**Slim micro servo for model aircraft**

**Who and why**
- Builders of small model aircraft need a position servo thin enough to hide in a wing. We sell it to kit makers and hobby dealers, 100,000 a year.

**Performance**
- Stall torque: 0.147 N m on 4.8 V; 2 kg cm (0.196 N m) on 6 V.
- Speed: 321 degrees/s on 4.8 V; 375 degrees/s on 6 V.
- Travel: 180 degrees, from 1 to 2 ms pulses at 50 Hz.
- Returns to neutral within 3 degrees.
- Steady load: 0.05 N m. Full torque occurs only in short peaks.

**Fits and interfaces**
- Airframe opening 24.4 × 9.4 mm. From 5 mm below the mounting face, the lead has room at one end, 7 mm wide and 3 mm deep.
- Two 2 mm screws with 5 mm washers, on 29.6 mm centres.
- At most 20 mm below the mounting face and 20 mm above it.
- It must also mount flat, by screws, on a 1.6 mm plate or rails, with its body no more than 0.5 mm proud of the plate's far side. The lever may swing through a slot.
- Pushrod wire 0.9 mm. Offer a lever of 5 mm or less and one of 7.5 mm or more.
- Receiver supply 3.7 to 7.4 V; universal three-pin plug, 2.54 mm pitch, 0.64 mm square pins. Lead at least 200 mm.

**Mass and surroundings**
- At most 11 g with lead and mounting parts.
- Damp air inside a closed wing; no spray.
- A 5 N tug on the lead must not reach the electrical joints.

**Cost**
- Factory cost at most 3.50 euros, packed.

**Our shop**
- We make small components in volume: toolroom with spark erosion, plastics and rubber presses, stamping, turning, grinding, gear cutting, metal powder parts, die casting and electronics assembly. Established suppliers cover motors, sensors, bearings, fasteners and cable.

## Design

Positions along the case are measured from its middle, positive toward the motor.

**1. What the pushrod does to the servo**

I size for a stall on 6 V with the pushrod square to the shortest lever. Toward the ends of travel the lever arm shrinks and a jammed linkage could pull harder; at 60 degrees from square the pull doubles. Bearing, lugs and horn must still be worked out for that before release. At 4.5 mm, 0.196 N m is 0.196 / 0.0045 = 44 N; at 8.5 mm it is 23 N. Output bearing, lugs and horn must take the larger pull; the teeth must take the torque. Above 6 V the controller limits the motor to what it gets on 6 V, so a 7.4 V battery adds no load.

**2. Spending 9.4 mm of width**

The opening allows a case of 24 × 9 mm halfway up its middle part. With 0.5 degrees of draft it is 24.14 × 9.14 at its widest. The wheels get 7.8 mm, which leaves walls of about 0.35 mm beside them; most other side walls are 0.65 to 0.7 mm.

The motor stands upright at one end, the position sensor sits under the output at the other, and the gears lie above both. An 8 × 10 mm motor would give more torque, but at the joint just above the motor the case is 8.86 mm wide, so it would leave (8.86 − 8) / 2 = 0.43 mm a side before any clearance. I take a can 6 mm over its flats, 8 mm wide and 14.5 mm long.

**3. A ratio caught between torque and speed**

The motor stalls at 1.55 mN m on 6 V. With 97% for bridge and lead and 60% for a greased train, the torque needs at least 0.196 / (0.00155 × 0.97 × 0.6) = 217:1. On 4.8 V the motor idles at 13,600 rpm, and 321 degrees/s is 53.5 rpm, so the speed allows at most 254:1 before friction. I choose 222:1:

| Stage | Teeth | Module, mm | Centres, mm |
|---|---|---|---|
| 1 | 9:35 | 0.15 | 3.3 |
| 2 | 8:37 | 0.20 | 4.6 |
| 3 | 12:30 | 0.25 | 5.2 |
| 4 and 5 | 9:20 | 0.35 | 5.2 |

Four equal stages would need 3.9:1 each. A last wheel of 35 teeth within 7.8 mm has a module of about 0.21. The last mesh carries 0.196 / 0.00359 = 55 N on a 3.5 mm face. At module 0.35 and a form factor near 0.48 that is 94 MPa; at 0.21 it would be about 150 MPa, and still about 100 if the height of the dropped stage widened the face. Five stages win.

**4. Folding five stages onto three shafts**

Five separate shafts would not fit in 24 mm. The second and fourth gears share a 1.2 mm pin, the third idles on the sensor's 1.4 mm shaft below the output gear, and the first has a 0.8 mm pin. Successive wheels lie 0.35 to 0.4 mm apart in height. Each stack floats by 0.21 mm, which absorbs moulding scatter.

Metal gears would survive more abuse, but cutting or sintering such small teeth costs more and adds mass. The cost aim led me to moulded gears in glass-filled PBT, but four of them must become metal, as section 11 explains. Nylon would swell and soften in damp air, and the meshes have little room for swelling.

**5. Holding the output without ball bearings**

The cost aim rules out a ball bearing. A 4.0 mm journal runs in a plain bearing 2.1 mm long. Its lower partner is the sensor shaft, in a boss that guides it over 2.6 mm. With the 44 N pull and the tooth load acting together, the upper bearing sees about 110 N, or 110 / (4.0 × 2.1) = 13 MPa. Damp PA6 yields at about 45 MPa, so short peaks don't crush it; wear with grease is to be tested.

The sensor is driven by the output itself. On an earlier gear it would turn more than once and add gear play to its reading. The output gear is pressed onto the shaft's flats with 0.03 mm of interference, so the wiper follows without play. A lug on the gear meets a ledge 100 degrees each side of neutral, inside the sensor's 210-degree track. It bears on 1.5 mm²: 60 N / 1.5 = 40 MPa. That is so near the PA6 ledge's yield that a run into the stop at speed must still be worked out.

**6. Three case parts around one deck**

A case in two parts would need a separate plate to carry the shafts. Here the middle part has a 0.7 mm deck that holds both pins, motor and sensor. Gears go in from above, electronics from below, and four 1 × 20 mm screws clamp all three parts.

The case is PA6, because it must fill the 0.35 mm areas; ABS flows less readily there. The lugs are 1.3 mm thick with raised edges. The 44 N pull acts 14.5 mm above their lower face and puts 44 × 14.5 / 29.6 = 22 N on each. At the case end that gives 22 × 2.9 / 2.5 = 26 MPa, even without the ribs.

**7. Mounting flat without widening the case**

Lugs on the broad face would not pass the opening. Two separate nylon brackets hook over the existing lugs, each with a web in the fork and a screw foot set for the 1.6 mm plate.

**8. Lever, lead and electronics**

The horn has holes at 4.5, 6.5 and 8.5 mm on both arms. It is pushed onto 20 splines and held by a 2 mm screw.

The board, 13.75 × 7.5 mm, lies beside the motor's lower end. It takes the lead, two motor wires and the sensor's three legs directly, without connectors. A foam pad on the cover presses motor and board upward. A soft collar is squeezed by 0.4 mm onto the ribbon, to keep a tug off the solder.

**9. Making it**

- Case parts, horn and brackets: injection moulded PA6 in two-plate moulds, with draft along the opening direction.
- Gears as drawn: injection moulded PBT-GF30. The four idle gears use wire-cut cavities and ring gates, which fill them evenly about the bore. The aluminium gears for release are to be cut.
- Collar: moulded TPE; a slide forms the ribbon slot.
- Pins: ground, hardened steel. Label and foam: die cut.
- Board: etched, placed and reflowed.
- Bought: motor, acetal motor pinion, potentiometer, lead with plug, screws.
- Bores and seats that set gear centres have their own tolerance bands, such as −0.025/+0.04 mm for running bores.

**10. Putting it together**

1. Press both pins into the deck, then the potentiometer from below.
2. Press the pinion onto the motor, and the motor into the deck.
3. Stack second, first, third and fourth gears with silicone grease.
4. Set the sensor to neutral. Press on the output gear to a gauge height, with an anvil under the potentiometer.
5. Fit the top case.
6. Thread the collar on the lead, and solder lead and motor wires to the board.
7. Slide in the collar, slip the board over the sensor's legs and solder them from below.
8. Fit the cover with its foam pad, then the four screws.
9. Add label, horn and horn screw. Test the travel and pack the brackets loose.

With its screw out, the horn pulls off. The four case screws then open the case; releasing the board means unsoldering the sensor legs.

**11. Check against the brief**

| Target | Verdict |
|---|---|
| Torque | 0.20 N m on 6 V and 0.16 on 4.8 V by calculation; to be tested, as it depends on grease |
| Speed | 459 degrees/s on 6 V and 367 on 4.8 V before friction. I estimate 322 on 4.8 V after it, with almost no margin; to be tested |
| Travel and pulses | Met in layout: 180 degrees between stops 200 apart; control program to be tested |
| Neutral within 3 degrees | To be tested |
| Steady 0.05 N m | About 0.14 A above idling; heating to be tested |
| Opening | Met for the case: 24.14 × 9.14 mm. Missed on the way in: the collar stands 1.7 mm out, in the room for the lead, but the case can tilt by only 8.4 degrees in the opening. That lowers its end by 24.14 × sin 8.4° = 3.5 mm, short of the 5 mm where the room begins. The 6.2 mm wide collar must be narrowed to lie between the screw bosses, 4.7 mm apart, and sunk with its ribbon into the case's end, with a groove down through the cover's edge, which may shorten the board; passing the opening is then to be tested |
| Airframe screws | Met: open forks on 29.6 mm centres, with 6.9 mm between the ribs for the 5 mm washers |
| Height | Met: 17.8 mm below the mounting face, 16.5 above, of 20 each way |
| Flat mounting | Met in size: the body is 0.17 mm proud, 0.32 with play, of 0.5 allowed, and the horn's lower arm swings through a slot to about 6.3 mm beyond the plate; strength of the bracket feet in a stall to be tested |
| Pushrod and levers | Met: 1.0 mm holes for the 0.9 mm wire, at 4.5 mm (5 or less asked) to 8.5 mm (7.5 or more) |
| Supply | Designed for 3.7 to 7.4 V; to be tested at both ends |
| Plug and lead | Met: universal plug, 2.54 mm pitch for 0.64 mm pins; 250 mm lead, at least 200 asked |
| Mass | Met as drawn: 9.5 g of at most 11. With aluminium gears about 10 g by estimate; to be weighed |
| Damp air | PBT gears suit it, aluminium ones on steel pins may corrode; the case is unsealed; to be tested |
| 5 N tug | To be tested |
| Cost | Not costed: the packed cost must be worked out against 3.50 euros before release; plain bearings and a brushed motor serve it, metal gears add to it |
| 100,000 a year | Moulding and bought standard parts serve it; capacity for 400,000 cut metal gears a year is still to be worked out |

These weak spots remain open:

- There is no clutch. I estimate root peaks near 170 MPa in a stall, against about 180 for a single overload, so repeated stalls or forcing the horn can strip teeth. Full-torque peaks belong to normal flight, and a model that loses a control surface can hit someone: the second, third, fourth and output gears must be metal, since the third and fourth meshes are stressed about as highly as the last, and the first two meshes worked out for repeated peaks. That costs more and, in aluminium, adds about 0.5 g; steel would add 2.5 g, and only 1.5 g is free. The moulded shapes can't be copied: a cutter needs room beside each pinion, 0.03 mm of interference in metal could crush the sensor, and aluminium teeth must be tested for wear.
- A stall also bends the sensor shaft hard, at an estimated 520 MPa. Its fatigue strength must be worked out for repeated peaks, with the supplier's steel.
- Tolerances can leave some second and third meshes with a contact ratio just under 1. Their tip diameters or centre bands must be corrected when the metal gears are drawn.
- A long stall at full current can overheat the motor. In a closed wing that can start a fire, so the controller must cut the drive back when the sensor stays short of its command. Delay and remaining current are still to be set by tests on a jammed servo, with the steady 0.05 N m still held, and I release nothing before that. The model below has neither the metal gears, the sunken collar nor this cutback, and I release it only with all three.

design.py (build123d, millimetres) builds the pieces and their assembly, and ends with product, the parts list, where each made piece names the folder of its shop programs. Its other words: bodies: what moves as one, the first standing still; joins: how the copies of a body hold; joints: a tree, each at 0 in the pose drawn; stops: copies that meet at the end of a range; couples: gears, screws, belts and cables; cables: drawn only; order: each copy with the way it comes from, and how far; show: about six seconds of the product at work; stands: false if it is held, hung or bolted down; mounted: what a wall, door or bench holds; beside: lies by the product; carries: the load of its use; yearly: how many are made in a year; spec: the ratings, loads, sizes and flows of such a product; drives: what moves each axis; tools: tool points with their payload; tolerances: datums, sizes and fits that matter, by piece. Part 1 of 2:

FILE: design.py
"""Slim 9 mm analog micro servo with plastic gears: 2 kg cm, 180 degrees, 3.7 to 7.4 V."""
import math

from build123d import *


# Case. Length and width hold halfway up the middle case; all three parts share one draft.
CASE_L, CASE_W, CASE_H = 24, 9, 27
DRAFT = 0.5
SLOPE = math.tan(math.radians(DRAFT))
CORNER_R, EDGE_R = 0.7, 0.4
COVER_Z = 0.5  # the screw heads stand this proud of the cover
LOW_SEAM, SEAM, TOP_Z = 1.8, 17.8, 23.8
TOWER_Z = COVER_Z + CASE_H
WALL, TOP_WALL, ROOF, TOWER_ROOF, DECK, FLOOR = 0.7, 0.65, 0.7, 0.6, 0.7, 0.65
INNER_R, SEAM_BEVEL = 0.25, 0.06
DECK_Z = 17.0  # the deck lies under the seam, which gives the gears their height
DECK_UNDER, CEILING = DECK_Z - DECK, TOWER_Z - TOWER_ROOF
TOWER_D, HUMP_D, BUSH_D, BUSH_H = 10, 7.2, 6.4, 0.2
PIP_D, PIP_Z, BOSS_D, BOSS_Z = 2.6, 28.7, 2.0, 24.5
DIMPLE_D, DIMPLE_DEEP = 1.2, 0.08  # in the top of the pip
LUG_SPAN, LUG_T, FORK_W, FORK_X = 33, 1.3, 3.7, 14.8
RIB_W, RIB_Z, RIB_TOP_X, RIB_FOOT_X = 0.95, 20.3, 14.2, 15.2
PATCH_X, PATCH_L, PATCH_H, PATCH_DEEP = -6.2, 7.2, 2.9, 0.1
LABEL_X, LABEL_L, LABEL_W, LABEL_R, LABEL_T = 8.55, 5.2, 6.8, 0.9, 0.1
COVER_MARK_X, COVER_MARK_D = -6.3, 1.0  # a round mark in the cover's face
LIP_T, DECK_LIP_T, LIP_H, SLIP = 0.6, 0.45, 0.6, 0.05  # lips and tongues that locate the case parts
SEAT_H, SEAT_RIB_PITCH, SEAT_LEAD, WEB = 3.0, 3, 0.3, 0.7  # seats and ribs under the deck

# Screws
SCREW_X, SCREW_Y = 11, 3.5
SCREW_PLACES = [(i * SCREW_X, j * SCREW_Y) for i in (-1, 1) for j in (-1, 1)]
SCREW_HEAD_D, SCREW_HEAD_H = 2.0, 0.9
SCREW_D, SCREW_L, SCREW_PITCH, SCREW_HOLE, SCREW_PILOT, SCREW_BOSS_D = 1.0, 20, 0.3, 1.1, 0.8, 2.3
HORN_HEAD_D, HORN_HEAD_H = 4.3, 1.2
HORN_SCREW_D, HORN_SCREW_L, HORN_SCREW_PITCH, HORN_PILOT = 2.0, 6, 0.6, 1.7

# Gear train, 222:1. Stages from the motor on: module, pinion teeth, wheel teeth, and their centre distances
STAGES = [(0.15, 9, 35), (0.2, 8, 37), (0.25, 12, 30), (0.35, 9, 20), (0.35, 9, 20)]
CENTRES = [3.3, 4.6, 5.2, 5.2, 5.2]
# Their teeth: pressure angle, tip diameters of pinion and wheel, and the pinion's thickness on its pitch circle in modules.
FORMS = [(20, 1.79, 5.42, 2.0), (20, 2.18, 7.8, 2.0), (25, 3.5, 7.8, 1.63), (20, 4.04, 7.76, 1.8), (20, 4.04, 7.76, 1.8)]
BACKLASH = 0.025
ROOT_CLEAR, PINION_ROUND, WHEEL_ROUND = 0.2, 0.45, 0.55  # in modules; the last two are the heights of the rounded roots
OUTPUT_X = -6.1
MAIN_PIN_X = OUTPUT_X + CENTRES[4]
FIRST_PIN_X = MAIN_PIN_X + CENTRES[1]
MOTOR_X = FIRST_PIN_X + CENTRES[0]
# Precision moulding holds teeth and spline to 0.02 and the heights of hubs and bosses to 0.04, the nylon case as conditioned.
# Each stack floats by 0.21; at the ends of that float the wheels still pass each other by 0.12
END_PLAY, BORE_PLAY, SEAT_PLAY, JOURNAL_PLAY, PASSING = 0.07, 0.03, 0.01, 0.07, 0.15
# The bores and seats that set the gears' centres have bands of their own
BORE_BAND, PRESS_BAND, SEAT_BAND, JOURNAL_BAND = [-0.025, 0.04], [-0.065, 0.025], [-0.045, 0.045], [-0.055, 0.02]
FACES, GAPS = [0.8, 0.8, 1.05, 1.85, 3.5], [0.35, 0.4, 0.35]  # of the five wheels, and between the last four
WHEEL_Z = [DECK_Z + PASSING + sum(FACES[1:k]) + sum(GAPS[: k - 1]) for k in (2, 1, 2, 3, 4)]  # their undersides; the first lies level with the third
GEAR_ROOM_D, POT_BOSS_D, THRUST_D, FIRST_THRUST_D, THRUST_H = 8.0, 3.2, 2.6, 1.9, 0.1
RING_GATE_W, BORE_LEAD = 0.2, 0.3  # the lead-in over each gear clears the stub of that gear's ring gate
MAIN_PIN_D, MAIN_PIN_L, MAIN_PIN_Z = 1.2, 12.5, 15.4
FIRST_PIN_D, FIRST_PIN_L, FIRST_PIN_Z, FIRST_SEAT_Z = 0.8, 7, DECK_UNDER + 0.05, 22.0
SEAT_GRIP, HUB_GRIP, KNURL_H, KNURL_TEETH = 0.03, 0.02, 0.04, 9  # interference, and the knurl on the motor's shaft
PINION_Z, PINION_L = 18.0, 1.5

# Output gear
OUTPUT_Z, OUTPUT_FACE = WHEEL_Z[4], FACES[4]
JOURNAL_D, BEARING_D = 4.0, 5.0  # its plain bearing hangs from the tower's roof and is 2.1 long
SPLINE_TEETH, SPLINE_D, SPLINE_ROOT_D, SPLINE_TOP = 20, 3.9, 3.5, 31.6
TRAVEL, OVERTRAVEL = 180, 10  # the command ends 10 degrees short of each stop
STOP_ANGLE, STOP_INNER_R, STOP_R, LEDGE_T = 44, 2.6, 3.9, 0.8  # the lug bears on 1.5 mm2: 40 MPa at the stall torque
GATE_FLAT = 3.65  # on the lug's back, so that the gate's stub clears the case
# Compound gears: underside, step between wheel and pinion, top of the teeth, top of the thrust collar. The first has its pinion below
GEAR_TOPS = [WHEEL_Z[0] + FACES[0] + THRUST_H, WHEEL_Z[3] - END_PLAY, OUTPUT_Z - END_PLAY, OUTPUT_Z + OUTPUT_FACE + 2 * THRUST_H]
GEAR_STEPS = [(DECK_Z + END_PLAY, WHEEL_Z[0]), *[(WHEEL_Z[k], WHEEL_Z[k] + FACES[k]) for k in (1, 2, 3)]]
GEAR_Z = [(*steps, top - THRUST_H, top) for steps, top in zip(GEAR_STEPS, GEAR_TOPS)]

# Horn
HORN_TURN = 5
HORN_Z, HORN_TOP, HORN_T, HORN_HUB_D = 27.9, 33.0, 1.5, 6.2
HORN_L, HORN_TIP_R, HORN_ROOT_R, HORN_RING_H = 21.4, 2.1, 2.9, 0.1
HORN_HOLES, HORN_HOLE_D = (4.5, 6.5, 8.5), 1.0
HORN_SEAT_Z = HORN_TOP + HORN_RING_H

# Motor: K20 can with two flats, and two leads out of the side of its brush cap
MOTOR_D, MOTOR_FLATS, MOTOR_L, MOTOR_SHAFT_D = 8, 6, 14.5, 0.7
MOTOR_BOSS_D, MOTOR_BOSS_H, MOTOR_WIRE_D, MOTOR_WIRE_Z = 3.0, 0.6, 0.5, 3.4

# Potentiometer
POT_W, POT_H, POT_SHAFT_D, POT_FLATS, POT_SOCKET, POT_PILOT, POT_SWEEP = 7, 3.2, 1.4, 1.0, 3.4, 1.1, 210
POT_Z, POT_STEP, POT_LUG_H, POT_LEG_D, LEG_PROUD = DECK_UNDER - 1, 0.6, 1.2, 0.4, 0.3
POT_GRIP = 0.1  # interference of the four side ribs that keep its housing from turning

# Board, beside the motor, and the foam pad that presses both up
BOARD_ENDS, BOARD_W, BOARD_T, BOARD_CORNER, BOARD_Z = (-11, 2.75), 7.5, 0.8, 2.1, 1.9
BOARD_STOP_X, BOARD_STOP_Y = OUTPUT_X + (POT_W + WEB) / 2, 3.2
END_RIB_X = BOARD_ENDS[1] + 0.1
PAD_PITCH, WIRE_HOLE, LEG_HOLE = 1.4, 0.6, 0.7
LEAD_PADS = [(-7, k * PAD_PITCH) for k in (1, 0, -1)]
POT_PADS = [(-4.5 + k * PAD_PITCH, -2.65) for k in (-1, 0, 1)]
MOTOR_PADS = [(0.1, 0), (1.7, 0)]
FOAM_X, FOAM_L, FOAM_W, FOAM_R, FOAM_T = 5.25, 8.5, 3.6, 0.5, 1

# Lead, collar and plug
WIRE_D, LEAD_Z = 1.05, 5.0
COLLAR_W, COLLAR_H, COLLAR_T = 6.2, 4.2, 0.6
NOSE_L, NOSE_ROOT, NOSE_TIP = 1.1, (5.6, 3.6), (4.8, 2.4)
NECK_W, NECK_H, NECK_SQUEEZE = 4.5, 2.6, 0.4  # the cover squeezes the collar's neck onto the lead
PLUG_L, PLUG_W, PLUG_T, PLUG_PITCH = 14, 7.9, 2.6, 2.54  # universal receiver plug for 0.64 square pins
PLUG_AT, COIL_X, COIL_TURNS = (-33, -21), -48, 2.5

# Brackets for flat mounting; x runs outward from the case's end, y toward the horn, z up from the servo's lower face.
# The servo is let into a plate as thick as FOOT_Z, or lies between two such rails, and the feet are screwed onto that.
BRACKET_L, BRACKET_H, BRACKET_T, BRACKET_END = 5.5, 8.8, 1.6, 1.2
HOOK_L, HOOK_T, BRACKET_PLAY = 2.5, 0.95, 0.15
FOOT_L, FOOT_Z, FOOT_T, FOOT_R, FOOT_HOLE = 5.9, 1.6, 1.7, 1.8, 2.6
BRACKET_EDGE_R, MARK_D, MARK_DEEP, FOOT_MARK, TOP_MARK = 0.4, 1.3, 0.05, (1.1, -6.3), (3.1, -0.8)  # round marks that the mould leaves
BRACKET_WEB_Z = (BRACKET_H - FORK_W) / 2 + BRACKET_PLAY
BRACKET_AT = (-37, 22.5)  # packed loose; they lie beside the servo

UP, DOWN = (Align.CENTER, Align.CENTER, Align.MIN), (Align.CENTER, Align.CENTER, Align.MAX)


def half_l(z):
    return CASE_L / 2 + ((LOW_SEAM + SEAM) / 2 - z) * SLOPE


def half_w(z):
    return half_l(z) - (CASE_L - CASE_W) / 2


def level(z):
    return Plane.XY.offset(z)


def drafted(sketch, z0, z1, angle=DRAFT):
    """The sketch, which lies at z0, drawn to z1 and narrowing on the way."""
    prisms = [Solid.extrude(face, Vector(0, 0, z1 - z0)) for face in sketch.faces()]
    neutral = Plane((0, 0, z0), z_dir=(0, 0, z1 - z0))
    return Part([prism.draft([f for f in prism.faces() if abs(f.normal_at().Z) < 0.5], neutral, angle) for prism in prisms])


def case_body(z0, z1, inset=0):
    """The case's outline at z0, less inset all round, drafted toward z1."""
    with BuildSketch(level(z0)) as outline:
        RectangleRounded(2 * (half_l(z0) - inset), 2 * (half_w(z0) - inset), max(CORNER_R - inset, 0.35))
    return drafted(outline.sketch, z0, z1)


def screw_corners(d, z0, z1):
    """A round of diameter d at each screw, run out into its corner of the case and growing from z0 toward z1."""
    with BuildSketch(level(z0)) as corners:
        with Locations(*[(x + math.copysign(2 - d / 2, x), y + math.copysign(2 - d / 2, y)) for x, y in SCREW_PLACES]):
            RectangleRounded(4, 4, d / 2)
    return drafted(corners.sketch, z0, z1, -DRAFT)


def case_room(z0, z1, wall):
    """The hollow of a case part that is open at z0, with a screw boss in each corner."""
    body = case_body(z0, z1, wall).solid()
    return body.fillet(INNER_R, body.edges().group_by(Axis.Z)[-1]) - screw_corners(SCREW_BOSS_D, z0, z1 + DECK)


def round_on(x, y, d, z0, z1, mode=Mode.ADD, taper=DRAFT):
    """A boss or hole of diameter d at z0 that narrows toward z1."""
    far = d / 2 - abs(z1 - z0) * math.tan(math.radians(taper))
    with Locations(Plane((x, y, z0), x_dir=(1, 0, 0), z_dir=(0, 0, z1 - z0))):
        if taper:
            Cone(d / 2, far, abs(z1 - z0), align=UP, mode=mode)
        else:
            Cylinder(d / 2, abs(z1 - z0), align=UP, mode=mode)


def lead_in(x, y, d, z, way, size):
    """A 45 degree chamfer at the mouth of a hole that runs from z along way."""
    with Locations(Plane((x, y, z), x_dir=(1, 0, 0), z_dir=(0, 0, way))):
        Cone(d / 2 + size, d / 2 - size, 2 * size, align=UP, mode=Mode.SUBTRACT)


def at_height(part, z):
    return part.edges().filter_by(lambda e: all(abs((e @ t).Z - z) < 0.001 for t in (0, 0.5, 1)))


def polar(r, degrees):
    return r * math.cos(math.radians(degrees)), r * math.sin(math.radians(degrees))


def tip_r(stage, wheel):
    return FORMS[stage][1 + wheel] / 2


def root_r(stage, wheel):
    return CENTRES[stage] - tip_r(stage, not wheel) - ROOT_CLEAR * STAGES[stage][0]


def teeth(stage, z, wheel):
    """The involute outline of a stage's wheel or pinion at height z, with a tooth on +X and fully rounded roots."""
    (module, *counts), (angle, *_, thick) = STAGES[stage], FORMS[stage]
    count, alpha, tip, root = counts[wheel], math.radians(angle), tip_r(stage, wheel), root_r(stage, wheel)
    base = module * count / 2 * math.cos(alpha)
    involute = lambda a: math.tan(a) - a
    if wheel:  # its teeth fill what the pinion's leave free at the working pressure angle
        working = math.acos(module * sum(counts) / 2 * math.cos(alpha) / CENTRES[stage])
        thick = math.pi + sum(counts) * (involute(working) - involute(alpha)) - thick - BACKLASH / module
    half = lambda r: math.degrees(thick / count + involute(alpha) - involute(math.acos(min(base / r, 1))))
    foot, step = root + (WHEEL_ROUND if wheel else PINION_ROUND) * module, 360 / count
    radii = [foot + (tip - foot) * k / 6 for k in range(7)]
    with BuildSketch(level(z)) as outline:
        with BuildLine():
            for at in (k * step for k in range(count)):
                Spline([polar(r, at - half(r)) for r in radii])
                ThreePointArc(polar(tip, at - half(tip)), polar(tip, at), polar(tip, at + half(tip)))
                Spline([polar(r, at + half(r)) for r in reversed(radii)])
                ThreePointArc(polar(foot, at + half(foot)), polar(root, at + step / 2), polar(foot, at + step - half(foot)))
        make_face()
    return outline.sketch


def sector(inner, outer, angle, z):
    """A piece of a ring at height z, which spans angle about -X."""
    with BuildSketch(level(z)) as outline:
        Circle(outer)
        Circle(inner, mode=Mode.SUBTRACT)
        Polygon((0, 0), polar(2 * outer, 180 - angle / 2), polar(2 * outer, 180 + angle / 2), align=None, mode=Mode.INTERSECT)
    return outline.sketch


def serration(count, root_d, tip_d, z):
    """A spline or straight knurl, with a tooth on +X."""
    corners = ((root_d, -0.38), (tip_d, -0.14), (tip_d, 0.14), (root_d, 0.38))
    with BuildSketch(level(z)) as outline:
        Polygon(*[polar(d / 2, (k + part) * 360 / count) for k in range(count) for d, part in corners], align=None)
    return outline.sketch


def flatted(d, flats, z):
    with BuildSketch(level(z)) as outline:
        Circle(d / 2)
        Rectangle(2 * d, flats, mode=Mode.INTERSECT)
    return outline.sketch


def make_top_case():
    roof, wheel_top = TOP_Z - ROOF, OUTPUT_Z + OUTPUT_FACE
    bearing, pin_boss, post = wheel_top + END_PLAY, GEAR_TOPS[3] + END_PLAY, GEAR_TOPS[0] + 2 * END_PLAY
    with BuildPart() as above_top:
        with Locations((0, 0, TOP_Z)):
            Box(2 * CASE_L, 2 * CASE_W, 5, align=UP)
        for x, d in ((OUTPUT_X, TOWER_D), (MAIN_PIN_X, HUMP_D)):
            round_on(x, 0, d, TOP_Z, TOP_Z + 5, Mode.SUBTRACT)
    with BuildPart() as lugs:
        with BuildSketch(level(SEAM), mode=Mode.PRIVATE) as plate:
            Rectangle(LUG_SPAN, 2 * half_w(SEAM))
        add(drafted(plate.sketch, SEAM, RIB_Z))
        with BuildSketch(level(SEAM)):
            with Locations((-FORK_X - 2, 0), (FORK_X + 2, 0)):
                SlotCenterToCenter(4, FORK_W)
        extrude(amount=LUG_T, mode=Mode.SUBTRACT)
        with Locations((0, 0, SEAM + LUG_T)):
            Box(2 * LUG_SPAN, 2 * (half_w(RIB_Z) - RIB_W), 2, align=UP, mode=Mode.SUBTRACT)
        with BuildSketch(Plane.XZ):
            for side in (-1, 1):
                Polygon(*[(side * x, z) for x, z in ((RIB_FOOT_X, SEAM + LUG_T), (LUG_SPAN, SEAM + LUG_T), (LUG_SPAN, RIB_Z), (RIB_TOP_X, RIB_Z))][::side], align=None)
        extrude(amount=CASE_W, both=True, mode=Mode.SUBTRACT)
        fillet([e for e in lugs.edges() if abs(e.center().X) > LUG_SPAN / 2 - 0.1 and e.center().Z > SEAM + 0.1], 0.2)
        fillet(at_height(lugs, RIB_Z).filter_by(Axis.Y), 0.5)
    with BuildPart() as part:
        with BuildSketch(level(SEAM), mode=Mode.PRIVATE) as outline:
            Rectangle(2 * half_l(SEAM), 2 * half_w(SEAM))
        add(drafted(outline.sketch, SEAM, TOWER_Z))
        add(above_top.part, mode=Mode.SUBTRACT)
        add(lugs.part)
        fillet([e for e in part.edges() if abs(e.center().X) > SCREW_X and RIB_Z + 0.1 < e.center().Z < TOP_Z - 0.1], CORNER_R)
        fillet(part.edges().filter_by_position(Axis.X, OUTPUT_X + 3, MAIN_PIN_X).filter_by_position(Axis.Z, TOP_Z + 1, TOWER_Z - 1), 0.25)
        fillet(at_height(part, TOWER_Z), EDGE_R)
        fillet([e for e in at_height(part, TOP_Z) if abs((e @ 0.5).X) > SCREW_X + 0.5 or abs((e @ 0.5).Y) > half_w(TOP_Z) - 0.01], EDGE_R)
        for x, d, base, top in ((MAIN_PIN_X, PIP_D, TOWER_Z, PIP_Z), (FIRST_PIN_X, BOSS_D, TOP_Z, BOSS_Z)):
            round_on(x, 0, d, base, top)
            fillet(at_height(part, top), 0.3)
        round_on(MAIN_PIN_X, 0, DIMPLE_D, PIP_Z, PIP_Z - DIMPLE_DEEP, Mode.SUBTRACT, 60)
        round_on(OUTPUT_X, 0, BUSH_D, TOWER_Z, TOWER_Z + BUSH_H, taper=30)
        with BuildSketch(level(TOP_Z)):
            with Locations((LABEL_X, 0)):
                RectangleRounded(LABEL_L + 0.3, LABEL_W + 0.3, LABEL_R + 0.15)
        extrude(amount=-LABEL_T, mode=Mode.SUBTRACT)

        # Gear room; the side walls are scooped where the wheels pass
        add(case_room(SEAM, roof, TOP_WALL), mode=Mode.SUBTRACT)
        with BuildPart(mode=Mode.SUBTRACT):
            round_on(OUTPUT_X, 0, TOWER_D - 2 * ROOF, roof, CEILING)
            add(case_body(SEAM, CEILING, TOP_WALL + INNER_R), mode=Mode.INTERSECT)
        for x, top in ((OUTPUT_X, CEILING), (MAIN_PIN_X, roof)):
            round_on(x, 0, GEAR_ROOM_D + 2 * (top - SEAM) * SLOPE, SEAM, top, Mode.SUBTRACT)
        round_on(MAIN_PIN_X, 0, HUMP_D - 2 * ROOF, roof, CEILING, Mode.SUBTRACT)

        # Under the roofs: the output's bearing, two ledges for its lug, and a boss for each pin
        round_on(OUTPUT_X, 0, BEARING_D, CEILING, bearing)
        with BuildSketch(level(CEILING)):
            for side, edge in ((1, Align.MAX), (-1, Align.MIN)):
                with Locations(Location((OUTPUT_X, 0), side * (180 - TRAVEL / 2 - OVERTRAVEL - STOP_ANGLE / 2))):
                    Rectangle(TOWER_D / 2 - ROOF + 0.1, LEDGE_T, align=(Align.MIN, edge))
        extrude(amount=wheel_top + PASSING - CEILING)
        round_on(MAIN_PIN_X, 0, THRUST_D, CEILING, pin_boss)
        round_on(FIRST_PIN_X, 0, FIRST_PIN_D + 2 * WEB, roof, FIRST_SEAT_Z)

        # The first pin's boss runs on as a half post, which backs the pin and keeps its gear down
        with BuildSketch(level(FIRST_SEAT_Z)):
            with Locations((FIRST_PIN_X, 0)):
                Circle(FIRST_PIN_D / 2 + WEB - 0.05)
                Rectangle(2, 3, align=(Align.MIN, Align.CENTER), mode=Mode.INTERSECT)
        extrude(amount=post - FIRST_SEAT_Z, taper=DRAFT)

        # Bore of the bearing, pin seats with a lead-in all round, and pilots for the case screws
        round_on(OUTPUT_X, 0, JOURNAL_D + JOURNAL_PLAY, bearing, TOWER_Z + BUSH_H, Mode.SUBTRACT, 0)
        lead_in(OUTPUT_X, 0, JOURNAL_D + JOURNAL_PLAY, bearing, 1, 0.1)
        for x, d, mouth, end in ((MAIN_PIN_X, MAIN_PIN_D, pin_boss, MAIN_PIN_Z + MAIN_PIN_L), (FIRST_PIN_X, FIRST_PIN_D, post, FIRST_PIN_Z + FIRST_PIN_L)):
            round_on(x, 0, d + SEAT_PLAY, mouth, end + PASSING, Mode.SUBTRACT, 0)
            lead_in(x, 0, d + BORE_PLAY, mouth, 1, BORE_LEAD)
        with BuildPart(mode=Mode.SUBTRACT):
            round_on(FIRST_PIN_X, 0, FIRST_PIN_D + 2 * BORE_LEAD, FIRST_SEAT_Z, FIRST_SEAT_Z + 2 * BORE_LEAD, taper=45)
            split(bisect_by=Plane.YZ.offset(FIRST_PIN_X), keep=Keep.BOTTOM)
        for x, y in SCREW_PLACES:
            round_on(x, y, SCREW_PILOT + 0.03, SEAM, roof, Mode.SUBTRACT)
            lead_in(x, y, SCREW_PILOT, SEAM, 1, 0.12)
    return part.part


def seat_mouth(x, length, width, z):
    """Flares the ribs round a seat of that size, which is open downward at z."""
    with BuildSketch(level(z), mode=Mode.PRIVATE) as mouth:
        with Locations((x, 0)):
            Rectangle(length + 2 * SEAT_LEAD, width + 2 * SEAT_LEAD)
    return drafted(mouth.sketch, z, z + 2 * SEAT_LEAD, 30)


def make_middle_case():
    seat, inside, grip = DECK_UNDER - SEAT_H, half_w(SEAM) - WALL / 2, POT_W - SEAT_GRIP
    with BuildPart() as ribs:  # seats of potentiometer and motor; the first ends in a step
        with BuildSketch(level(seat)):
            with Locations((OUTPUT_X, 0), (MOTOR_X, 0)), GridLocations(SEAT_RIB_PITCH, 0, 2, 1):
                Rectangle(LIP_T, 2 * inside)
            with Locations((BOARD_STOP_X, 0)):
                Rectangle(WEB + SEAT_GRIP, 2 * inside)
            with Locations((WALL / 2 - half_l(SEAM), 0)):
                Rectangle(POT_W / 2, LIP_T, align=(Align.MIN, Align.CENTER))
            with Locations((OUTPUT_X, 0)):
                Rectangle(grip - 2 * POT_STEP, grip - 2 * POT_STEP, mode=Mode.SUBTRACT)
            with Locations((MOTOR_X, 0)):
                Rectangle(MOTOR_D, MOTOR_FLATS - SEAT_GRIP, mode=Mode.SUBTRACT)
        extrude(amount=SEAT_H)
        with Locations((OUTPUT_X, 0, seat)):
            Box(grip, POT_W - POT_GRIP, POT_Z - seat, align=UP, mode=Mode.SUBTRACT)
        add([seat_mouth(OUTPUT_X, grip, POT_W - POT_GRIP, seat), seat_mouth(MOTOR_X, MOTOR_D, MOTOR_FLATS, seat)], mode=Mode.SUBTRACT)
    with BuildPart() as part:
        add(case_body(LOW_SEAM, SEAM))
        chamfer(part.edges().group_by(Axis.Z)[-1], SEAM_BEVEL)
        add(case_room(LOW_SEAM, DECK_UNDER, WALL), mode=Mode.SUBTRACT)
        with BuildPart(mode=Mode.SUBTRACT):  # the well over the deck ends short of the end lips, and is scooped where the second wheel passes
            with BuildSketch(level(SEAM), mode=Mode.PRIVATE) as well:
                Rectangle(2 * (half_l(SEAM) - WALL - DECK_LIP_T - SLIP), 2 * (half_w(SEAM) - WALL))
            add(drafted(well.sketch, SEAM, DECK_Z))
            add(screw_corners(SCREW_BOSS_D, SEAM, DECK_Z), mode=Mode.SUBTRACT)
            round_on(MAIN_PIN_X, 0, GEAR_ROOM_D + 0.05, SEAM, DECK_Z)
        with Locations(*[(PATCH_X, side * (half_w(LOW_SEAM + PATCH_H) - PATCH_DEEP + 1), LOW_SEAM) for side in (-1, 1)]):
            Box(PATCH_L, 2, PATCH_H, align=UP, mode=Mode.SUBTRACT)
        with BuildSketch(Plane.YZ.offset(-CASE_L / 2)):  # notch for the collar
            with Locations((0, LOW_SEAM)):
                Trapezoid(NECK_W + 0.1, LEAD_Z + NECK_H / 2 - LOW_SEAM, 90 - DRAFT, align=(Align.CENTER, Align.MIN))
        extrude(amount=0.8, both=True, mode=Mode.SUBTRACT)

        # Under the deck: the seats, four ribs that the board bears on, two that stop its end, and the bosses of both shafts
        add(ribs.part)
        for places, end in (((BOARD_STOP_X + 0.1, END_RIB_X - WEB / 2), BOARD_Z + BOARD_T), ((END_RIB_X + WEB / 2 - 0.1,), LOW_SEAM)):
            with BuildSketch(level(DECK_UNDER)):
                with Locations(*[(x, side * (inside + BOARD_STOP_Y) / 2) for x in places for side in (-1, 1)]):
                    Rectangle(WEB + 0.15, inside - BOARD_STOP_Y)
            extrude(amount=end - DECK_UNDER, taper=DRAFT)
        round_on(OUTPUT_X, 0, POT_BOSS_D, DECK_UNDER, POT_Z)
        round_on(MAIN_PIN_X, 0, MAIN_PIN_D + 2 * WEB, DECK_UNDER, MAIN_PIN_Z - WEB)

        # On the deck: lips for the top case, and a thrust boss under each stack of gears
        lip_x, lip_y, lip_end = half_l(SEAM) - TOP_WALL - SLIP, half_w(SEAM) - TOP_WALL - SLIP, SCREW_X - SCREW_BOSS_D / 2 - 0.2
        with BuildSketch(level(DECK_Z), mode=Mode.PRIVATE) as lips:
            with Locations(((FIRST_PIN_X + lip_end) / 2, 0)), GridLocations(0, 2 * lip_y - DECK_LIP_T, 1, 2):
                Rectangle(lip_end - FIRST_PIN_X, DECK_LIP_T + 0.04)
            with GridLocations(2 * lip_x - DECK_LIP_T, 0, 2, 1):
                Rectangle(DECK_LIP_T + 0.04, 2 * SCREW_Y - SCREW_BOSS_D - 2 * SLIP)
        add(drafted(lips.sketch, DECK_Z, SEAM + LIP_H, 1))
        chamfer(at_height(part, SEAM + LIP_H), 0.12)
        with BuildSketch(level(DECK_Z)):
            with Locations((OUTPUT_X, 0)):
                Rectangle(WEB, 2 * inside)
        extrude(amount=LIP_H, taper=DRAFT)
        with BuildPart():  # scooped where the second wheel passes
            round_on(OUTPUT_X, 0, POT_BOSS_D, DECK_Z, WHEEL_Z[2] - END_PLAY)
            round_on(MAIN_PIN_X, 0, GEAR_ROOM_D, DECK_Z, WHEEL_Z[2], Mode.SUBTRACT, -DRAFT)
        round_on(MAIN_PIN_X, 0, THRUST_D, DECK_Z, WHEEL_Z[1] - END_PLAY)

        # Bearing of the potentiometer's shaft, press seats of the pins and of the motor's boss, screw holes
        round_on(OUTPUT_X, 0, POT_SHAFT_D + BORE_PLAY, POT_Z, WHEEL_Z[2], Mode.SUBTRACT, 0)
        lead_in(OUTPUT_X, 0, POT_SHAFT_D, POT_Z, 1, 0.3)
        for x, d, z, gear in ((MAIN_PIN_X, MAIN_PIN_D, MAIN_PIN_Z, 1), (FIRST_PIN_X, FIRST_PIN_D, DECK_UNDER, 0)):
            round_on(x, 0, d - HUB_GRIP, z, GEAR_Z[gear][0], Mode.SUBTRACT, 0)
            lead_in(x, 0, d - HUB_GRIP, GEAR_Z[gear][0] - END_PLAY, -1, 0.06)
        round_on(MOTOR_X, 0, MOTOR_BOSS_D - SEAT_GRIP, DECK_UNDER, DECK_Z, Mode.SUBTRACT, 0)
        lead_in(MOTOR_X, 0, MOTOR_BOSS_D, DECK_UNDER, 1, 0.1)
        for x, y in SCREW_PLACES:
            for end in (LOW_SEAM, SEAM):  # two core pins that meet halfway
                round_on(x, y, SCREW_HOLE + (SEAM - LOW_SEAM) * SLOPE, end, (LOW_SEAM + SEAM) / 2, Mode.SUBTRACT)
    return part.part


def make_bottom_cover():
    floor, tongue_y = COVER_Z + FLOOR, half_w(LOW_SEAM) - WALL - SLIP - LIP_T / 2
    tongue_start, tongue_end = END_RIB_X + WEB - SLIP, SCREW_X - SCREW_BOSS_D / 2 - SLIP
    with BuildPart() as part:
        add(case_body(LOW_SEAM, COVER_Z))
        fillet(part.edges().group_by(Axis.Z)[0], EDGE_R)
        chamfer(part.edges().group_by(Axis.Z)[-1], SEAM_BEVEL)
        with BuildPart(mode=Mode.SUBTRACT):  # the pads over the screw heads step down to clear motor and board
            add(case_body(LOW_SEAM, floor, WALL))
            add(screw_corners(SCREW_BOSS_D, LOW_SEAM, COVER_Z), mode=Mode.SUBTRACT)
            add(screw_corners(SCREW_HEAD_D + 2 * WEB, SCREW_HEAD_H + LIP_T, COVER_Z), mode=Mode.SUBTRACT)
        add(screw_corners(SCREW_HEAD_D + 0.2, SCREW_HEAD_H, 0), mode=Mode.SUBTRACT)
        round_on(COVER_MARK_X, 0, COVER_MARK_D, COVER_Z, COVER_Z + MARK_DEEP, Mode.SUBTRACT, 30)

        # One tongue closes the notch under the collar; two enter beside the motor, between the end ribs and the screw bosses
        with Locations((WALL / 2 - half_l(LOW_SEAM) + SLIP, 0, LOW_SEAM - 0.1)):
            Box(WALL - 2 * SLIP, NECK_W, LEAD_Z - NECK_H / 2 - LOW_SEAM + 0.1, align=UP)
        for wider, end, top in ((0, tongue_end, LOW_SEAM + LIP_H), (LIP_T / 2, SCREW_X, LOW_SEAM)):  # their feet run into wall and boss
            with Locations(((tongue_start + end) / 2, 0, floor)), GridLocations(0, 2 * tongue_y + wider, 1, 2):
                Box(end - tongue_start, LIP_T + wider, top - floor, align=UP)
        chamfer(at_height(part, LOW_SEAM + LIP_H), 0.12)
        for x, y in SCREW_PLACES:
            round_on(x, y, SCREW_HOLE, SCREW_HEAD_H, LOW_SEAM, Mode.SUBTRACT, 0)
    return part.part


def make_foam_pad():
    """It sticks to the cover and is squeezed by a quarter to a third, which takes up the scatter of motor and board"""
    with BuildPart() as part:
        with BuildSketch():
            RectangleRounded(FOAM_L, FOAM_W, FOAM_R)
        extrude(amount=FOAM_T)
    return part.part


def compound_gear(k, bore):
    """Wheel of stage k under the pinion of stage k + 1, with a thrust collar on top"""
    under, wheel_top, pinion_top, top = (z - GEAR_Z[k][0] for z in GEAR_Z[k])
    with BuildPart() as part:
        extrude(teeth(k, under, wheel=True), wheel_top)
        extrude(teeth(k + 1, wheel_top, wheel=False), pinion_top - wheel_top)
        round_on(0, 0, 2 * root_r(k + 1, wheel=False) - 0.02, pinion_top, top, taper=0)
        round_on(0, 0, bore + BORE_PLAY, under, top, Mode.SUBTRACT, 0)
        lead_in(0, 0, bore + BORE_PLAY, under, 1, BORE_LEAD)
    return part.part


def make_first_gear():
    """Its pinion stands on the deck, and its wheel passes over the second wheel"""
    under, pinion_top, wheel_top, top = (z - GEAR_Z[0][0] for z in GEAR_Z[0])
    with BuildPart() as part:
        extrude(teeth(1, under, wheel=False), pinion_top)
        extrude(teeth(0, pinion_top, wheel=True), wheel_top - pinion_top)
        round_on(0, 0, FIRST_THRUST_D, wheel_top, top, taper=0)
        round_on(0, 0, FIRST_PIN_D + BORE_PLAY, under, top, Mode.SUBTRACT, 0)
        lead_in(0, 0, FIRST_PIN_D + BORE_PLAY, under, 1, 0.08)
    return part.part


def make_second_gear():
    return compound_gear(1, MAIN_PIN_D)


def make_third_gear():
    return compound_gear(2, POT_SHAFT_D)


def make_fourth_gear():
    return compound_gear(3, MAIN_PIN_D)


def make_output_gear():
    """Gear, stop lug, journal and spline in one moulding; the lug points to -X at neutral, over teeth that never mesh"""
    lug, journal, top = (z - OUTPUT_Z for z in (CEILING - PASSING, HORN_Z - 0.1, SPLINE_TOP))
    with BuildPart() as part:
        extrude(teeth(4, 0, wheel=True), OUTPUT_FACE)
        extrude(sector(STOP_INNER_R, STOP_R, STOP_ANGLE, 0), lug)
        with Locations((-GATE_FLAT, 0, 0)):
            Box(1, STOP_R, lug, align=(Align.MAX, Align.CENTER, Align.MIN), mode=Mode.SUBTRACT)
        round_on(0, 0, JOURNAL_D, OUTPUT_FACE, journal, taper=0)
        with BuildPart():
            extrude(serration(SPLINE_TEETH, SPLINE_ROOT_D, SPLINE_D, journal), top - journal)
            with Locations((0, 0, top)):
                Cone(SPLINE_ROOT_D / 2 - 0.1 + 5, SPLINE_ROOT_D / 2 - 0.1, 5, align=DOWN, mode=Mode.INTERSECT)
        # The socket is tight on the potentiometer's shaft, round and across the flats, so the wiper follows without play.
        extrude(flatted(POT_SHAFT_D - HUB_GRIP, POT_FLATS - SEAT_GRIP, 0), POT_SOCKET, mode=Mode.SUBTRACT)
        round_on(0, 0, POT_SHAFT_D - HUB_GRIP, 0, POT_PILOT + 2 * PASSING, Mode.SUBTRACT, 0)
        lead_in(0, 0, POT_SHAFT_D + BORE_PLAY, 0, 1, BORE_LEAD)
        round_on(0, 0, HORN_PILOT + 0.04, top, HORN_SEAT_Z - HORN_SCREW_L - 0.6 - OUTPUT_Z, Mode.SUBTRACT)
        lead_in(0, 0, HORN_PILOT, top, -1, 0.25)
    return part.part


def make_motor_pinion():
    with BuildPart() as part:
        extrude(teeth(0, 0, wheel=False), PINION_L)
        round_on(0, 0, MOTOR_SHAFT_D - HUB_GRIP, 0, PINION_L, Mode.SUBTRACT, 0)
        lead_in(0, 0, MOTOR_SHAFT_D - HUB_GRIP, 0, 1, 0.06)
    return part.part


def gear_pin(d, length):
    with BuildPart() as part:
        Cylinder(d / 2, length, align=UP)
        chamfer(part.edges().filter_by(GeomType.CIRCLE), 0.08)
    return part.part


def make_main_pin():
    return gear_pin(MAIN_PIN_D, MAIN_PIN_L)


def make_first_pin():
    return gear_pin(FIRST_PIN_D, FIRST_PIN_L)


def make_horn():
    top, seat, socket = (z - HORN_Z for z in (HORN_TOP, HORN_SEAT_Z, SPLINE_TOP))
    reach = HORN_L / 2 - HORN_TIP_R
    lean = math.degrees(math.asin((HORN_ROOT_R - HORN_TIP_R) / reach))
    (root_x, root_y), (tip_x, tip_y) = polar(HORN_ROOT_R, lean), polar(HORN_TIP_R, lean)
    with BuildPart() as part:
        with BuildSketch(level(top - HORN_T)):
            with BuildLine():
                for s in (-1, 1):
                    ThreePointArc((s * root_x, -s * root_y), (s * HORN_ROOT_R, 0), (s * root_x, s * root_y))
                    Line((s * root_x, s * root_y), (s * tip_x, s * (reach + tip_y)))
                    ThreePointArc((s * tip_x, s * (reach + tip_y)), (0, s * HORN_L / 2), (-s * tip_x, s * (reach + tip_y)))
                    Line((-s * tip_x, s * (reach + tip_y)), (-s * root_x, s * root_y))
            make_face()
        extrude(amount=HORN_T)
        fillet(at_height(part, top), 0.25)
        round_on(0, 0, HORN_HUB_D, top - HORN_T, 0, taper=2)
        fillet(at_height(part, 0), 0.2)
        round_on(0, 0, HORN_HUB_D, top - HORN_T, seat)
        extrude(serration(SPLINE_TEETH, SPLINE_ROOT_D - SEAT_GRIP, SPLINE_D - SEAT_GRIP, 0), socket, mode=Mode.SUBTRACT)  # a push fit
        lead_in(0, 0, SPLINE_ROOT_D, 0, 1, 0.35)
        round_on(0, 0, HORN_SCREW_D + 0.1, socket, seat, Mode.SUBTRACT, 0)
        with Locations(*[(0, side * r, top) for side in (-1, 1) for r in HORN_HOLES]):
            CounterSinkHole(HORN_HOLE_D / 2, HORN_HOLE_D / 2 + 0.1, HORN_T)
    return part.part


def make_collar():
    """Its origin lies on the lead's axis, in the case's end face."""
    groove = WALL + 0.05
    with BuildPart() as part:
        for x, size in ((-COLLAR_T, NOSE_ROOT), (-COLLAR_T - NOSE_L, NOSE_TIP)):
            with BuildSketch(Plane.YZ.offset(x)):
                RectangleRounded(*size, 0.4)
        loft()
        with BuildSketch(Plane.YZ):
            RectangleRounded(COLLAR_W, COLLAR_H, 0.4)
        extrude(amount=-COLLAR_T)
        with BuildSketch(Plane.YZ):  # neck and inner flange
            Rectangle(NECK_W, NECK_H + NECK_SQUEEZE)
        extrude(amount=groove)
        with BuildSketch(Plane.YZ.offset(groove)):
            RectangleRounded(NECK_W, COLLAR_H - 0.2, 0.4)
        extrude(amount=COLLAR_T)
        with BuildSketch(Plane.YZ):
            SlotOverall(3 * WIRE_D, WIRE_D)
        extrude(amount=2, both=True, mode=Mode.SUBTRACT)
    return part.part


def make_label():
    with BuildPart() as part:
        with BuildSketch():
            RectangleRounded(LABEL_L, LABEL_W, LABEL_R)
        extrude(amount=LABEL_T)
    return part.part


def bracket(hand):
    """A hook that slides over a lug's tip, with a web that enters its fork, on a foot with one screw hole."""
    slot, lug = LUG_T + BRACKET_PLAY, BRACKET_L - BRACKET_END
    with BuildPart() as part:
        with BuildSketch(level(BRACKET_WEB_Z), mode=Mode.PRIVATE) as hook:
            Polygon((0, 0), (0, -BRACKET_T), (BRACKET_L, -BRACKET_T), (BRACKET_L, slot + HOOK_T), (BRACKET_L - HOOK_L, slot + HOOK_T), (BRACKET_L - HOOK_L, slot), (lug, slot), (lug, 0), align=None)
            fillet(hook.vertices().group_by(Axis.X)[-1].sort_by(Axis.Y)[-1], 0.9)
            fillet(hook.vertices().group_by(Axis.Y)[0], BRACKET_EDGE_R)
            fillet(hook.vertices().group_by(Axis.Y)[-1].sort_by(Axis.X)[0], BRACKET_EDGE_R)
        for end in (0, BRACKET_H):
            add(drafted(hook.sketch, BRACKET_WEB_Z, end))
        fillet(at_height(part, BRACKET_H), 0.3)
        with Locations((BRACKET_L - HOOK_L + 0.1, -0.1, BRACKET_WEB_Z)):
            Box(HOOK_L - BRACKET_END, slot + 0.2, BRACKET_H - 2 * BRACKET_WEB_Z, align=Align.MIN)
        with BuildSketch(level(FOOT_Z)) as foot:
            with Locations((BRACKET_L / 2, BRACKET_EDGE_R - BRACKET_T)):
                Rectangle(BRACKET_L - 0.1, FOOT_L + BRACKET_EDGE_R, align=(Align.CENTER, Align.MAX))
            fillet(foot.vertices().group_by(Axis.Y)[0].sort_by(Axis.X)[-1], FOOT_R)
            with Locations((BRACKET_L / 2 + 0.2, -BRACKET_T - FOOT_L / 2)):
                Circle(FOOT_HOLE / 2, mode=Mode.SUBTRACT)
        extrude(amount=FOOT_T)
        fillet(at_height(part, FOOT_Z + FOOT_T).filter_by(lambda e: e.center().Y < -BRACKET_T - 1), 0.2)
        round_on(*FOOT_MARK, MARK_D, FOOT_Z + FOOT_T, FOOT_Z + FOOT_T - MARK_DEEP, Mode.SUBTRACT, 30)
        round_on(*TOP_MARK, 0.6 * MARK_D, BRACKET_H, BRACKET_H - MARK_DEEP, Mode.SUBTRACT, 30)
        if hand < 0:
            mirror(about=Plane.YZ, mode=Mode.REPLACE)
    return part.part


def make_right_bracket():
    return bracket(1)


def make_left_bracket():
    return bracket(-1)


def make_board():
    with BuildPart() as part:
        with BuildSketch() as outline:
            with Locations((sum(BOARD_ENDS) / 2, 0)):
                Rectangle(BOARD_ENDS[1] - BOARD_ENDS[0], BOARD_W)
            chamfer(outline.vertices().group_by(Axis.X)[0], BOARD_CORNER)
            with Locations(*LEAD_PADS, *MOTOR_PADS):
                Circle(WIRE_HOLE / 2, mode=Mode.SUBTRACT)
            with Locations(*POT_PADS):
                Circle(LEG_HOLE / 2, mode=Mode.SUBTRACT)
        extrude(amount=BOARD_T)
    return part.part


def make_motor():
    """Can, magnets and brush cap; the origin lies in the front face"""
    with BuildPart() as part:
        extrude(flatted(MOTOR_D, MOTOR_FLATS, 0), -MOTOR_L)
        chamfer(part.edges().group_by(Axis.Z)[-1], 0.3)
        round_on(0, 0, MOTOR_BOSS_D, 0, MOTOR_BOSS_H, taper=0)
        round_on(0, 0, MOTOR_FLATS - 0.6, -1, 1.2 - MOTOR_L, Mode.SUBTRACT, 0)
        round_on(0, 0, MOTOR_SHAFT_D + 0.03, MOTOR_BOSS_H, 0.2 - MOTOR_L, Mode.SUBTRACT, 0)
    return part.part


def make_motor_rotor():
    """Shaft with a knurled end, three-pole armature and commutator"""
    knurl = PINION_Z + 0.2 - DECK_UNDER
    with BuildPart() as part:
        with BuildSketch(level(-2.2)):
            Circle(MOTOR_FLATS / 2 - 0.5)
            with PolarLocations(2, 3):
                Rectangle(1.6, 0.6, mode=Mode.SUBTRACT)
        extrude(amount=-8)
        round_on(0, 0, 1.6, -1.05, 1.25 - MOTOR_L, taper=0)
        round_on(0, 0, MOTOR_SHAFT_D, 0.3 - MOTOR_L, knurl, taper=0)
        extrude(serration(KNURL_TEETH, MOTOR_SHAFT_D - KNURL_H, MOTOR_SHAFT_D + KNURL_H, knurl), PINION_L - 0.2)
    return part.part


def make_potentiometer():
    """Housing with the carbon track, with three long legs along one edge; the origin lies in its top face"""
    foot = BOARD_Z - LEG_PROUD - POT_Z
    with BuildPart() as part:
        with BuildSketch():
            RectangleRounded(POT_W, POT_W, 1)
        extrude(amount=-POT_H)
        chamfer(part.edges().group_by(Axis.Z)[-1], 0.3)
        with Locations(*[(x - OUTPUT_X, y, -POT_H) for x, y in POT_PADS]):
            Box(0.7, 0.5, POT_LUG_H, align=DOWN)
            Cylinder(POT_LEG_D / 2, -POT_H - foot, align=DOWN)
        round_on(0, 0, POT_W - 1.4, -0.8, 1 - POT_H, Mode.SUBTRACT, 0)
        round_on(0, 0, POT_SHAFT_D + 0.04, 0, 0.4 - POT_H, Mode.SUBTRACT, 0)
    return part.part


def make_potentiometer_shaft():
    """Wiper disc on a hardened shaft with two flats, which is the output's lower journal and the third gear's axle"""
    flats = OUTPUT_Z + POT_PILOT - POT_Z
    with BuildPart() as part:
        round_on(0, 0, POT_SHAFT_D, 0.45 - POT_H, flats, taper=0)
        round_on(0, 0, POT_W - 1.8, -0.85, 1.05 - POT_H, taper=0)
        extrude(flatted(POT_SHAFT_D, POT_FLATS, flats), POT_SOCKET - POT_PILOT - 2 * PASSING)
        chamfer(part.edges().group_by(Axis.Z)[-1], 0.15)
    return part.part


def cross_screw(d, length, head_d, head_h):
    """Domed cross head on z = 0, shank toward -z."""
    rim = 0.4 * head_h
    with BuildPart() as part:
        with BuildSketch(Plane.XZ):
            with BuildLine():
                Polyline((0, head_h), (0, -length), (0.3 * d, -length), (d / 2, 0.4 * d - length), (d / 2, 0), (head_d / 2, 0), (head_d / 2, rim))
                Line((0.15 * head_d, head_h), (0, head_h))
                TangentArc((0.15 * head_d, head_h), (head_d / 2, rim), tangent=(1, 0))
            make_face()
        revolve(axis=Axis.Z)
        for plane in (Plane.XZ, Plane.YZ):
            with BuildSketch(plane):
                Polygon((-0.3 * head_d, head_h), (-0.06 * head_d, 0.15 * head_h), (0.06 * head_d, 0.15 * head_h), (0.3 * head_d, head_h), align=None)
            extrude(amount=0.06 * head_d, both=True, mode=Mode.SUBTRACT)
    return part.part


def make_case_screw():
    return cross_screw(SCREW_D, SCREW_L, SCREW_HEAD_D, SCREW_HEAD_H)


def make_horn_screw():
    return cross_screw(HORN_SCREW_D, HORN_SCREW_L, HORN_HEAD_D, HORN_HEAD_H)


def make_plug():
    """Housing with a latch window over each contact; the wires enter at x = 0"""
    with BuildPart() as part:
        Box(PLUG_L, PLUG_W, PLUG_T, align=(Align.MIN, Align.CENTER, Align.CENTER))
        chamfer(part.edges().filter_by(Axis.X).group_by(Axis.Z)[0], 0.45)  # the two bevels key it in the receiver
        with GridLocations(0, PLUG_PITCH, 1, 3):
            Box(PLUG_L - 0.8, 1.7, 1.7, align=(Align.MIN, Align.CENTER, Align.CENTER), mode=Mode.SUBTRACT)
            Box(PLUG_L, 0.9, 0.9, align=(Align.MIN, Align.CENTER, Align.CENTER), mode=Mode.SUBTRACT)
            with Locations((9.2, 0, 0)):
                Box(2.2, 1.7, PLUG_T, align=UP, mode=Mode.SUBTRACT)
            with Locations((6.6, 0, 0)), GridLocations(0, 1.5, 1, 2):
                Box(3, 0.2, PLUG_T, align=UP, mode=Mode.SUBTRACT)
    return part.part


def make_plug_contact():
    """Crimp barrel and square socket"""
    with BuildPart() as part:
        with BuildSketch(Plane.YZ.offset(1.2)):
            Circle(0.8)
            Circle(WIRE_D / 2, mode=Mode.SUBTRACT)
        extrude(amount=5)
        with BuildSketch(Plane.YZ.offset(6.2)):
            Rectangle(1.7, 1.7)
            Rectangle(0.64, 0.64, mode=Mode.SUBTRACT)
        extrude(amount=PLUG_L - 7)
    return part.part


# Each gear's turn follows from the horn's, so that every tooth stands in a gap.
AXES = [MOTOR_X, FIRST_PIN_X, MAIN_PIN_X, OUTPUT_X, MAIN_PIN_X, OUTPUT_X]
TURNS = [HORN_TURN]
for k in reversed(range(len(STAGES))):
    _, pinion, wheel = STAGES[k]
    toward = 0 if AXES[k] > AXES[k + 1] else 180
    TURNS.insert(0, (toward + 180 + 180 / pinion - (TURNS[0] - toward) * wheel / pinion) % (360 / pinion))

COLLAR_X = -half_l(LEAD_Z - COLLAR_H / 2)


def on_axis(k, z):
    return Location((AXES[k], 0, z), (0, 0, TURNS[k]))

if __name__ == "__main__":
    case_screw, contact = make_case_screw(), make_plug_contact()
    assembly = Compound(children=[
        Location() * make_middle_case(),  # Middle case-1
        Location() * make_top_case(),  # Top case-1
        Location() * make_bottom_cover(),  # Bottom cover-1
        *[Location((x, y, SCREW_HEAD_H), (180, 0, 20)) * case_screw for x, y in SCREW_PLACES],  # Case screw
        Location((LABEL_X, 0, TOP_Z - LABEL_T)) * make_label(),  # Label-1
        Location((MOTOR_X, 0, DECK_UNDER)) * make_motor(),  # Motor-1
        on_axis(0, DECK_UNDER) * make_motor_rotor(),  # Motor rotor-1
        on_axis(0, PINION_Z) * make_motor_pinion(),  # Motor pinion-1
        Location((FIRST_PIN_X, 0, FIRST_PIN_Z)) * make_first_pin(),  # First pin-1
        Location((MAIN_PIN_X, 0, MAIN_PIN_Z)) * make_main_pin(),  # Main pin-1
        on_axis(1, GEAR_Z[0][0]) * make_first_gear(),  # First gear-1
        on_axis(2, GEAR_Z[1][0]) * make_second_gear(),  # Second gear-1
        on_axis(3, GEAR_Z[2][0]) * make_third_gear(),  # Third gear-1
        on_axis(4, GEAR_Z[3][0]) * make_fourth_gear(),  # Fourth gear-1
        on_axis(5, OUTPUT_Z) * make_output_gear(),  # Output gear-1
        on_axis(5, HORN_Z) * make_horn(),  # Horn-1
        on_axis(5, HORN_SEAT_Z) * make_horn_screw(),  # Horn screw-1
        Location((OUTPUT_X, 0, POT_Z)) * make_potentiometer(),  # Potentiometer-1
        on_axis(5, POT_Z) * make_potentiometer_shaft(),  # Potentiometer shaft-1
        Location((0, 0, BOARD_Z)) * make_board(),  # Board-1
        Location((FOAM_X, 0, COVER_Z + FLOOR)) * make_foam_pad(),  # Foam pad-1
        Location((COLLAR_X, 0, LEAD_Z)) * make_collar(),  # Collar-1
        Location((*PLUG_AT, PLUG_T / 2)) * make_plug(),  # Plug-1
        *[Location((PLUG_AT[0], PLUG_AT[1] + k * PLUG_PITCH, PLUG_T / 2)) * contact for k in (-1, 0, 1)],  # Plug contact
        Location((BRACKET_AT[0] + 1, BRACKET_AT[1], 0)) * make_right_bracket(),  # Right bracket-1
        Location((BRACKET_AT[0] - 1, BRACKET_AT[1], 0)) * make_left_bracket(),  # Left bracket-1
    ])


def lead_wire(k, colour):
    """One core of the ribbon: from its pad through the collar, round the coil and into its contact in the plug."""
    y, floor, radius, quarters = k * WIRE_D, WIRE_D / 2, -PLUG_AT[1] / 2, round(4 * COIL_TURNS)
    coil = []
    for n in range(quarters + 1):
        (u, v), way = polar(radius + y, 90 + 90 * n), polar(1, 180 + 90 * n)
        coil.append(([COIL_X + u, v - radius, floor + 1.05 * WIRE_D * n / 4], [*way, 0]))
    way = [
        ([*LEAD_PADS[1 - k], BOARD_Z + BOARD_T], [-0.3, 0, 1]),
        ([COLLAR_X + WALL, y, LEAD_Z], [-1, 0, 0]),
        ([COLLAR_X - COLLAR_T - NOSE_L, y, LEAD_Z], [-1, 0, 0]),
        ([-21, y - 0.3, 3.3], [-1, -0.02, -0.28]),
        ([-36, y + 0.3, floor + 0.4], [-1, 0.03, -0.08]),
        *coil,
        *[([PLUG_AT[0] + depth, PLUG_AT[1] - k * PLUG_PITCH, PLUG_T / 2], [1, 0, 0]) for depth in (0, 4)]]
    return {"d": WIRE_D, "finish": colour, "through": [["frame", *point] for point in way]}


def motor_wire(k, colour):
    """One of the motor's leads: from the brush cap in a slack loop over the board, and down into its hole."""
    (x, y), (u, v) = MOTOR_PADS[k], polar(MOTOR_D / 2, 140 + 80 * k)
    way = [
        ([MOTOR_X + u, v, MOTOR_WIRE_Z], [-1, 0, 0.6]),
        ([x, v, MOTOR_WIRE_Z + 4], [0, 0, 1]),
        ([x, (v + y) / 2, MOTOR_WIRE_Z + 5.5], [0, y - v, 0]),
        ([x, y, MOTOR_WIRE_Z + 4], [0, 0, -1]),
        ([x, y, BOARD_Z + BOARD_T], [0, 0, -1])]
    return {"d": MOTOR_WIRE_D, "finish": colour, "through": [["frame", *point] for point in way]}


def moulded(folder, material, finish):
    return {"folder": folder, "material": material, "finish": finish}


def fit(x, z, band):
    return {"at": [x, 0, z], "size": band}


def tapping(d, pitch, length):
    return [{"male": True, "d": d, "pitch": -pitch, "from": [0, 0, 0], "to": [0, 0, -length]}]


BLACK, YELLOW, NATURAL, RED = "#0c0c0d plastic", "#fcd434 plastic", "#f1efe4 plastic", "#d0202a plastic"
MOTOR = "brushed DC motor K20 6 x 8 x 14.5, knurled 0.7 mm shaft, ring varistor, two leads, 6 V, 17000 rpm, 1.55 mNm and 0.57 A stalled"
POT = "servo potentiometer 5k, 7 mm, 210 degrees, hardened 1.4 mm shaft with flats, long board legs"
PLUG = "servo lead, 250 mm, 3 x 0.08 mm2, with universal 3-pin receiver plug"
SHAFTS = ["motor", "first gear", "second gear", "third gear", "fourth gear", "output"]
GEARS = ["Motor pinion-1", "First gear-1", "Second gear-1", "Third gear-1", "Fourth gear-1", "Output gear-1"]
RANGE = [side * TRAVEL / 2 - HORN_TURN for side in (-1, 1)]
STOPS = [side * (TRAVEL / 2 + OVERTRAVEL) - HORN_TURN for side in (-1, 1)]
PUSHROD = [OUTPUT_X + polar(HORN_HOLES[-1], HORN_TURN - 90)[0], polar(HORN_HOLES[-1], HORN_TURN - 90)[1], HORN_TOP - HORN_T / 2]
ABOVE, BELOW = [0, 0, 1], [0, 0, -1]

product = {
    "name": "Slim 9 mm micro RC servo",
    "yearly": 100000,
    "pieces": {
        "Top case": moulded("top_case", "PA6", BLACK),
        "Middle case": moulded("middle_case", "PA6", BLACK),
        "Bottom cover": moulded("bottom_cover", "PA6", BLACK),
        "First gear": moulded("first_gear", "PBT-GF30", NATURAL),
        "Second gear": moulded("second_gear", "PBT-GF30", NATURAL),
        "Third gear": moulded("third_gear", "PBT-GF30", NATURAL),
        "Fourth gear": moulded("fourth_gear", "PBT-GF30", NATURAL),
        "Output gear": moulded("output_gear", "PBT-GF30", NATURAL),
        "Horn": moulded("horn", "PA6", YELLOW),
        "Right bracket": moulded("right_bracket", "PA6", YELLOW),
        "Left bracket": moulded("left_bracket", "PA6", YELLOW),
        "Collar": moulded("collar", "TPE", "black rubber"),
        "Motor pinion": {"bought": "acetal motor pinion, module 0.15, 9 teeth, press fit on a 0.7 mm shaft", "material": "acetal (POM)", "finish": NATURAL},
        "Main pin": {"folder": "main_pin", "material": "hardened shaft steel", "finish": "steel"},
        "First pin": {"folder": "first_pin", "material": "hardened shaft steel", "finish": "steel"},
        "Label": {"folder": "label", "material": "PET", "finish": "#1fa6e0 plastic"},
        "Foam pad": {"folder": "foam_pad", "material": "foam", "finish": "black rubber"},
        "Board": {"folder": "board", "material": "FR4", "finish": "green plastic"},
        "Motor": {"bought": MOTOR, "material": "steel", "finish": "zinc steel", "grams": 1.7},
        "Motor rotor": {"bought": MOTOR, "material": "steel", "finish": "copper", "grams": 0.8},
        "Potentiometer": {"bought": POT, "material": "PBT-GF30", "finish": "#5fbf4a plastic", "grams": 0.35},
        "Potentiometer shaft": {"bought": POT, "material": "hardened shaft steel", "finish": "steel", "grams": 0.2},
        "Plug": {"bought": PLUG, "material": "PA6", "finish": "black plastic", "grams": 1.4},  # the mass of its ribbon is counted here
        "Plug contact": {"bought": PLUG, "material": "brass", "finish": "gold", "grams": 0.07},
        "Case screw": {"bought": "self-tapping cross head screw 1 x 20, nickel plated", "material": "steel", "finish": "chrome", "threads": tapping(SCREW_D, SCREW_PITCH, SCREW_L)},
        "Horn screw": {"bought": "self-tapping cross head screw 2 x 6, wide head, nickel plated", "material": "steel", "finish": "chrome", "threads": tapping(HORN_SCREW_D, HORN_SCREW_PITCH, HORN_SCREW_L)},
    },
    "bodies": {
        "frame": ["Middle case-1"],
        "output": ["Output gear-1", "Horn-1", "Horn screw-1", "Potentiometer shaft-1"],
        "fourth gear": ["Fourth gear-1"],
        "third gear": ["Third gear-1"],
        "second gear": ["Second gear-1"],
        "first gear": ["First gear-1"],
        "motor": ["Motor rotor-1", "Motor pinion-1"],
    },
    # Motor and potentiometer are each pressed home before the board comes; the foam pad backs motor and board.
    "joins": [
        ["Motor pinion-1", "Motor rotor-1", "press"],
        ["Motor-1", "Middle case-1", "press"],
        ["Potentiometer-1", "Middle case-1", "press"],
        ["Potentiometer-1", "Board-1", "solder"],
        ["Main pin-1", "Middle case-1", "press"],
        ["First pin-1", "Middle case-1", "press"],
        ["Output gear-1", "Potentiometer shaft-1", "press"],
        ["Horn-1", "Output gear-1", "press"],
        ["Foam pad-1", "Bottom cover-1", "glue"],
        ["Label-1", "Top case-1", "glue"],
    ],
    "joints": [
        {"name": "output", "type": "hinge", "on": "frame", "moves": "output", "at": [OUTPUT_X, 0, TOWER_Z], "axis": ABOVE, "range": RANGE},
        *[{"name": SHAFTS[k], "type": "hinge", "on": "frame", "moves": SHAFTS[k], "at": [AXES[k], 0, GEAR_Z[k - 1][1] if k else DECK_UNDER], "axis": ABOVE} for k in (4, 3, 2, 1, 0)],
    ],
    "stops": [{"joint": "output", "at": end, "between": ["Output gear-1", "Top case-1"]} for end in STOPS],
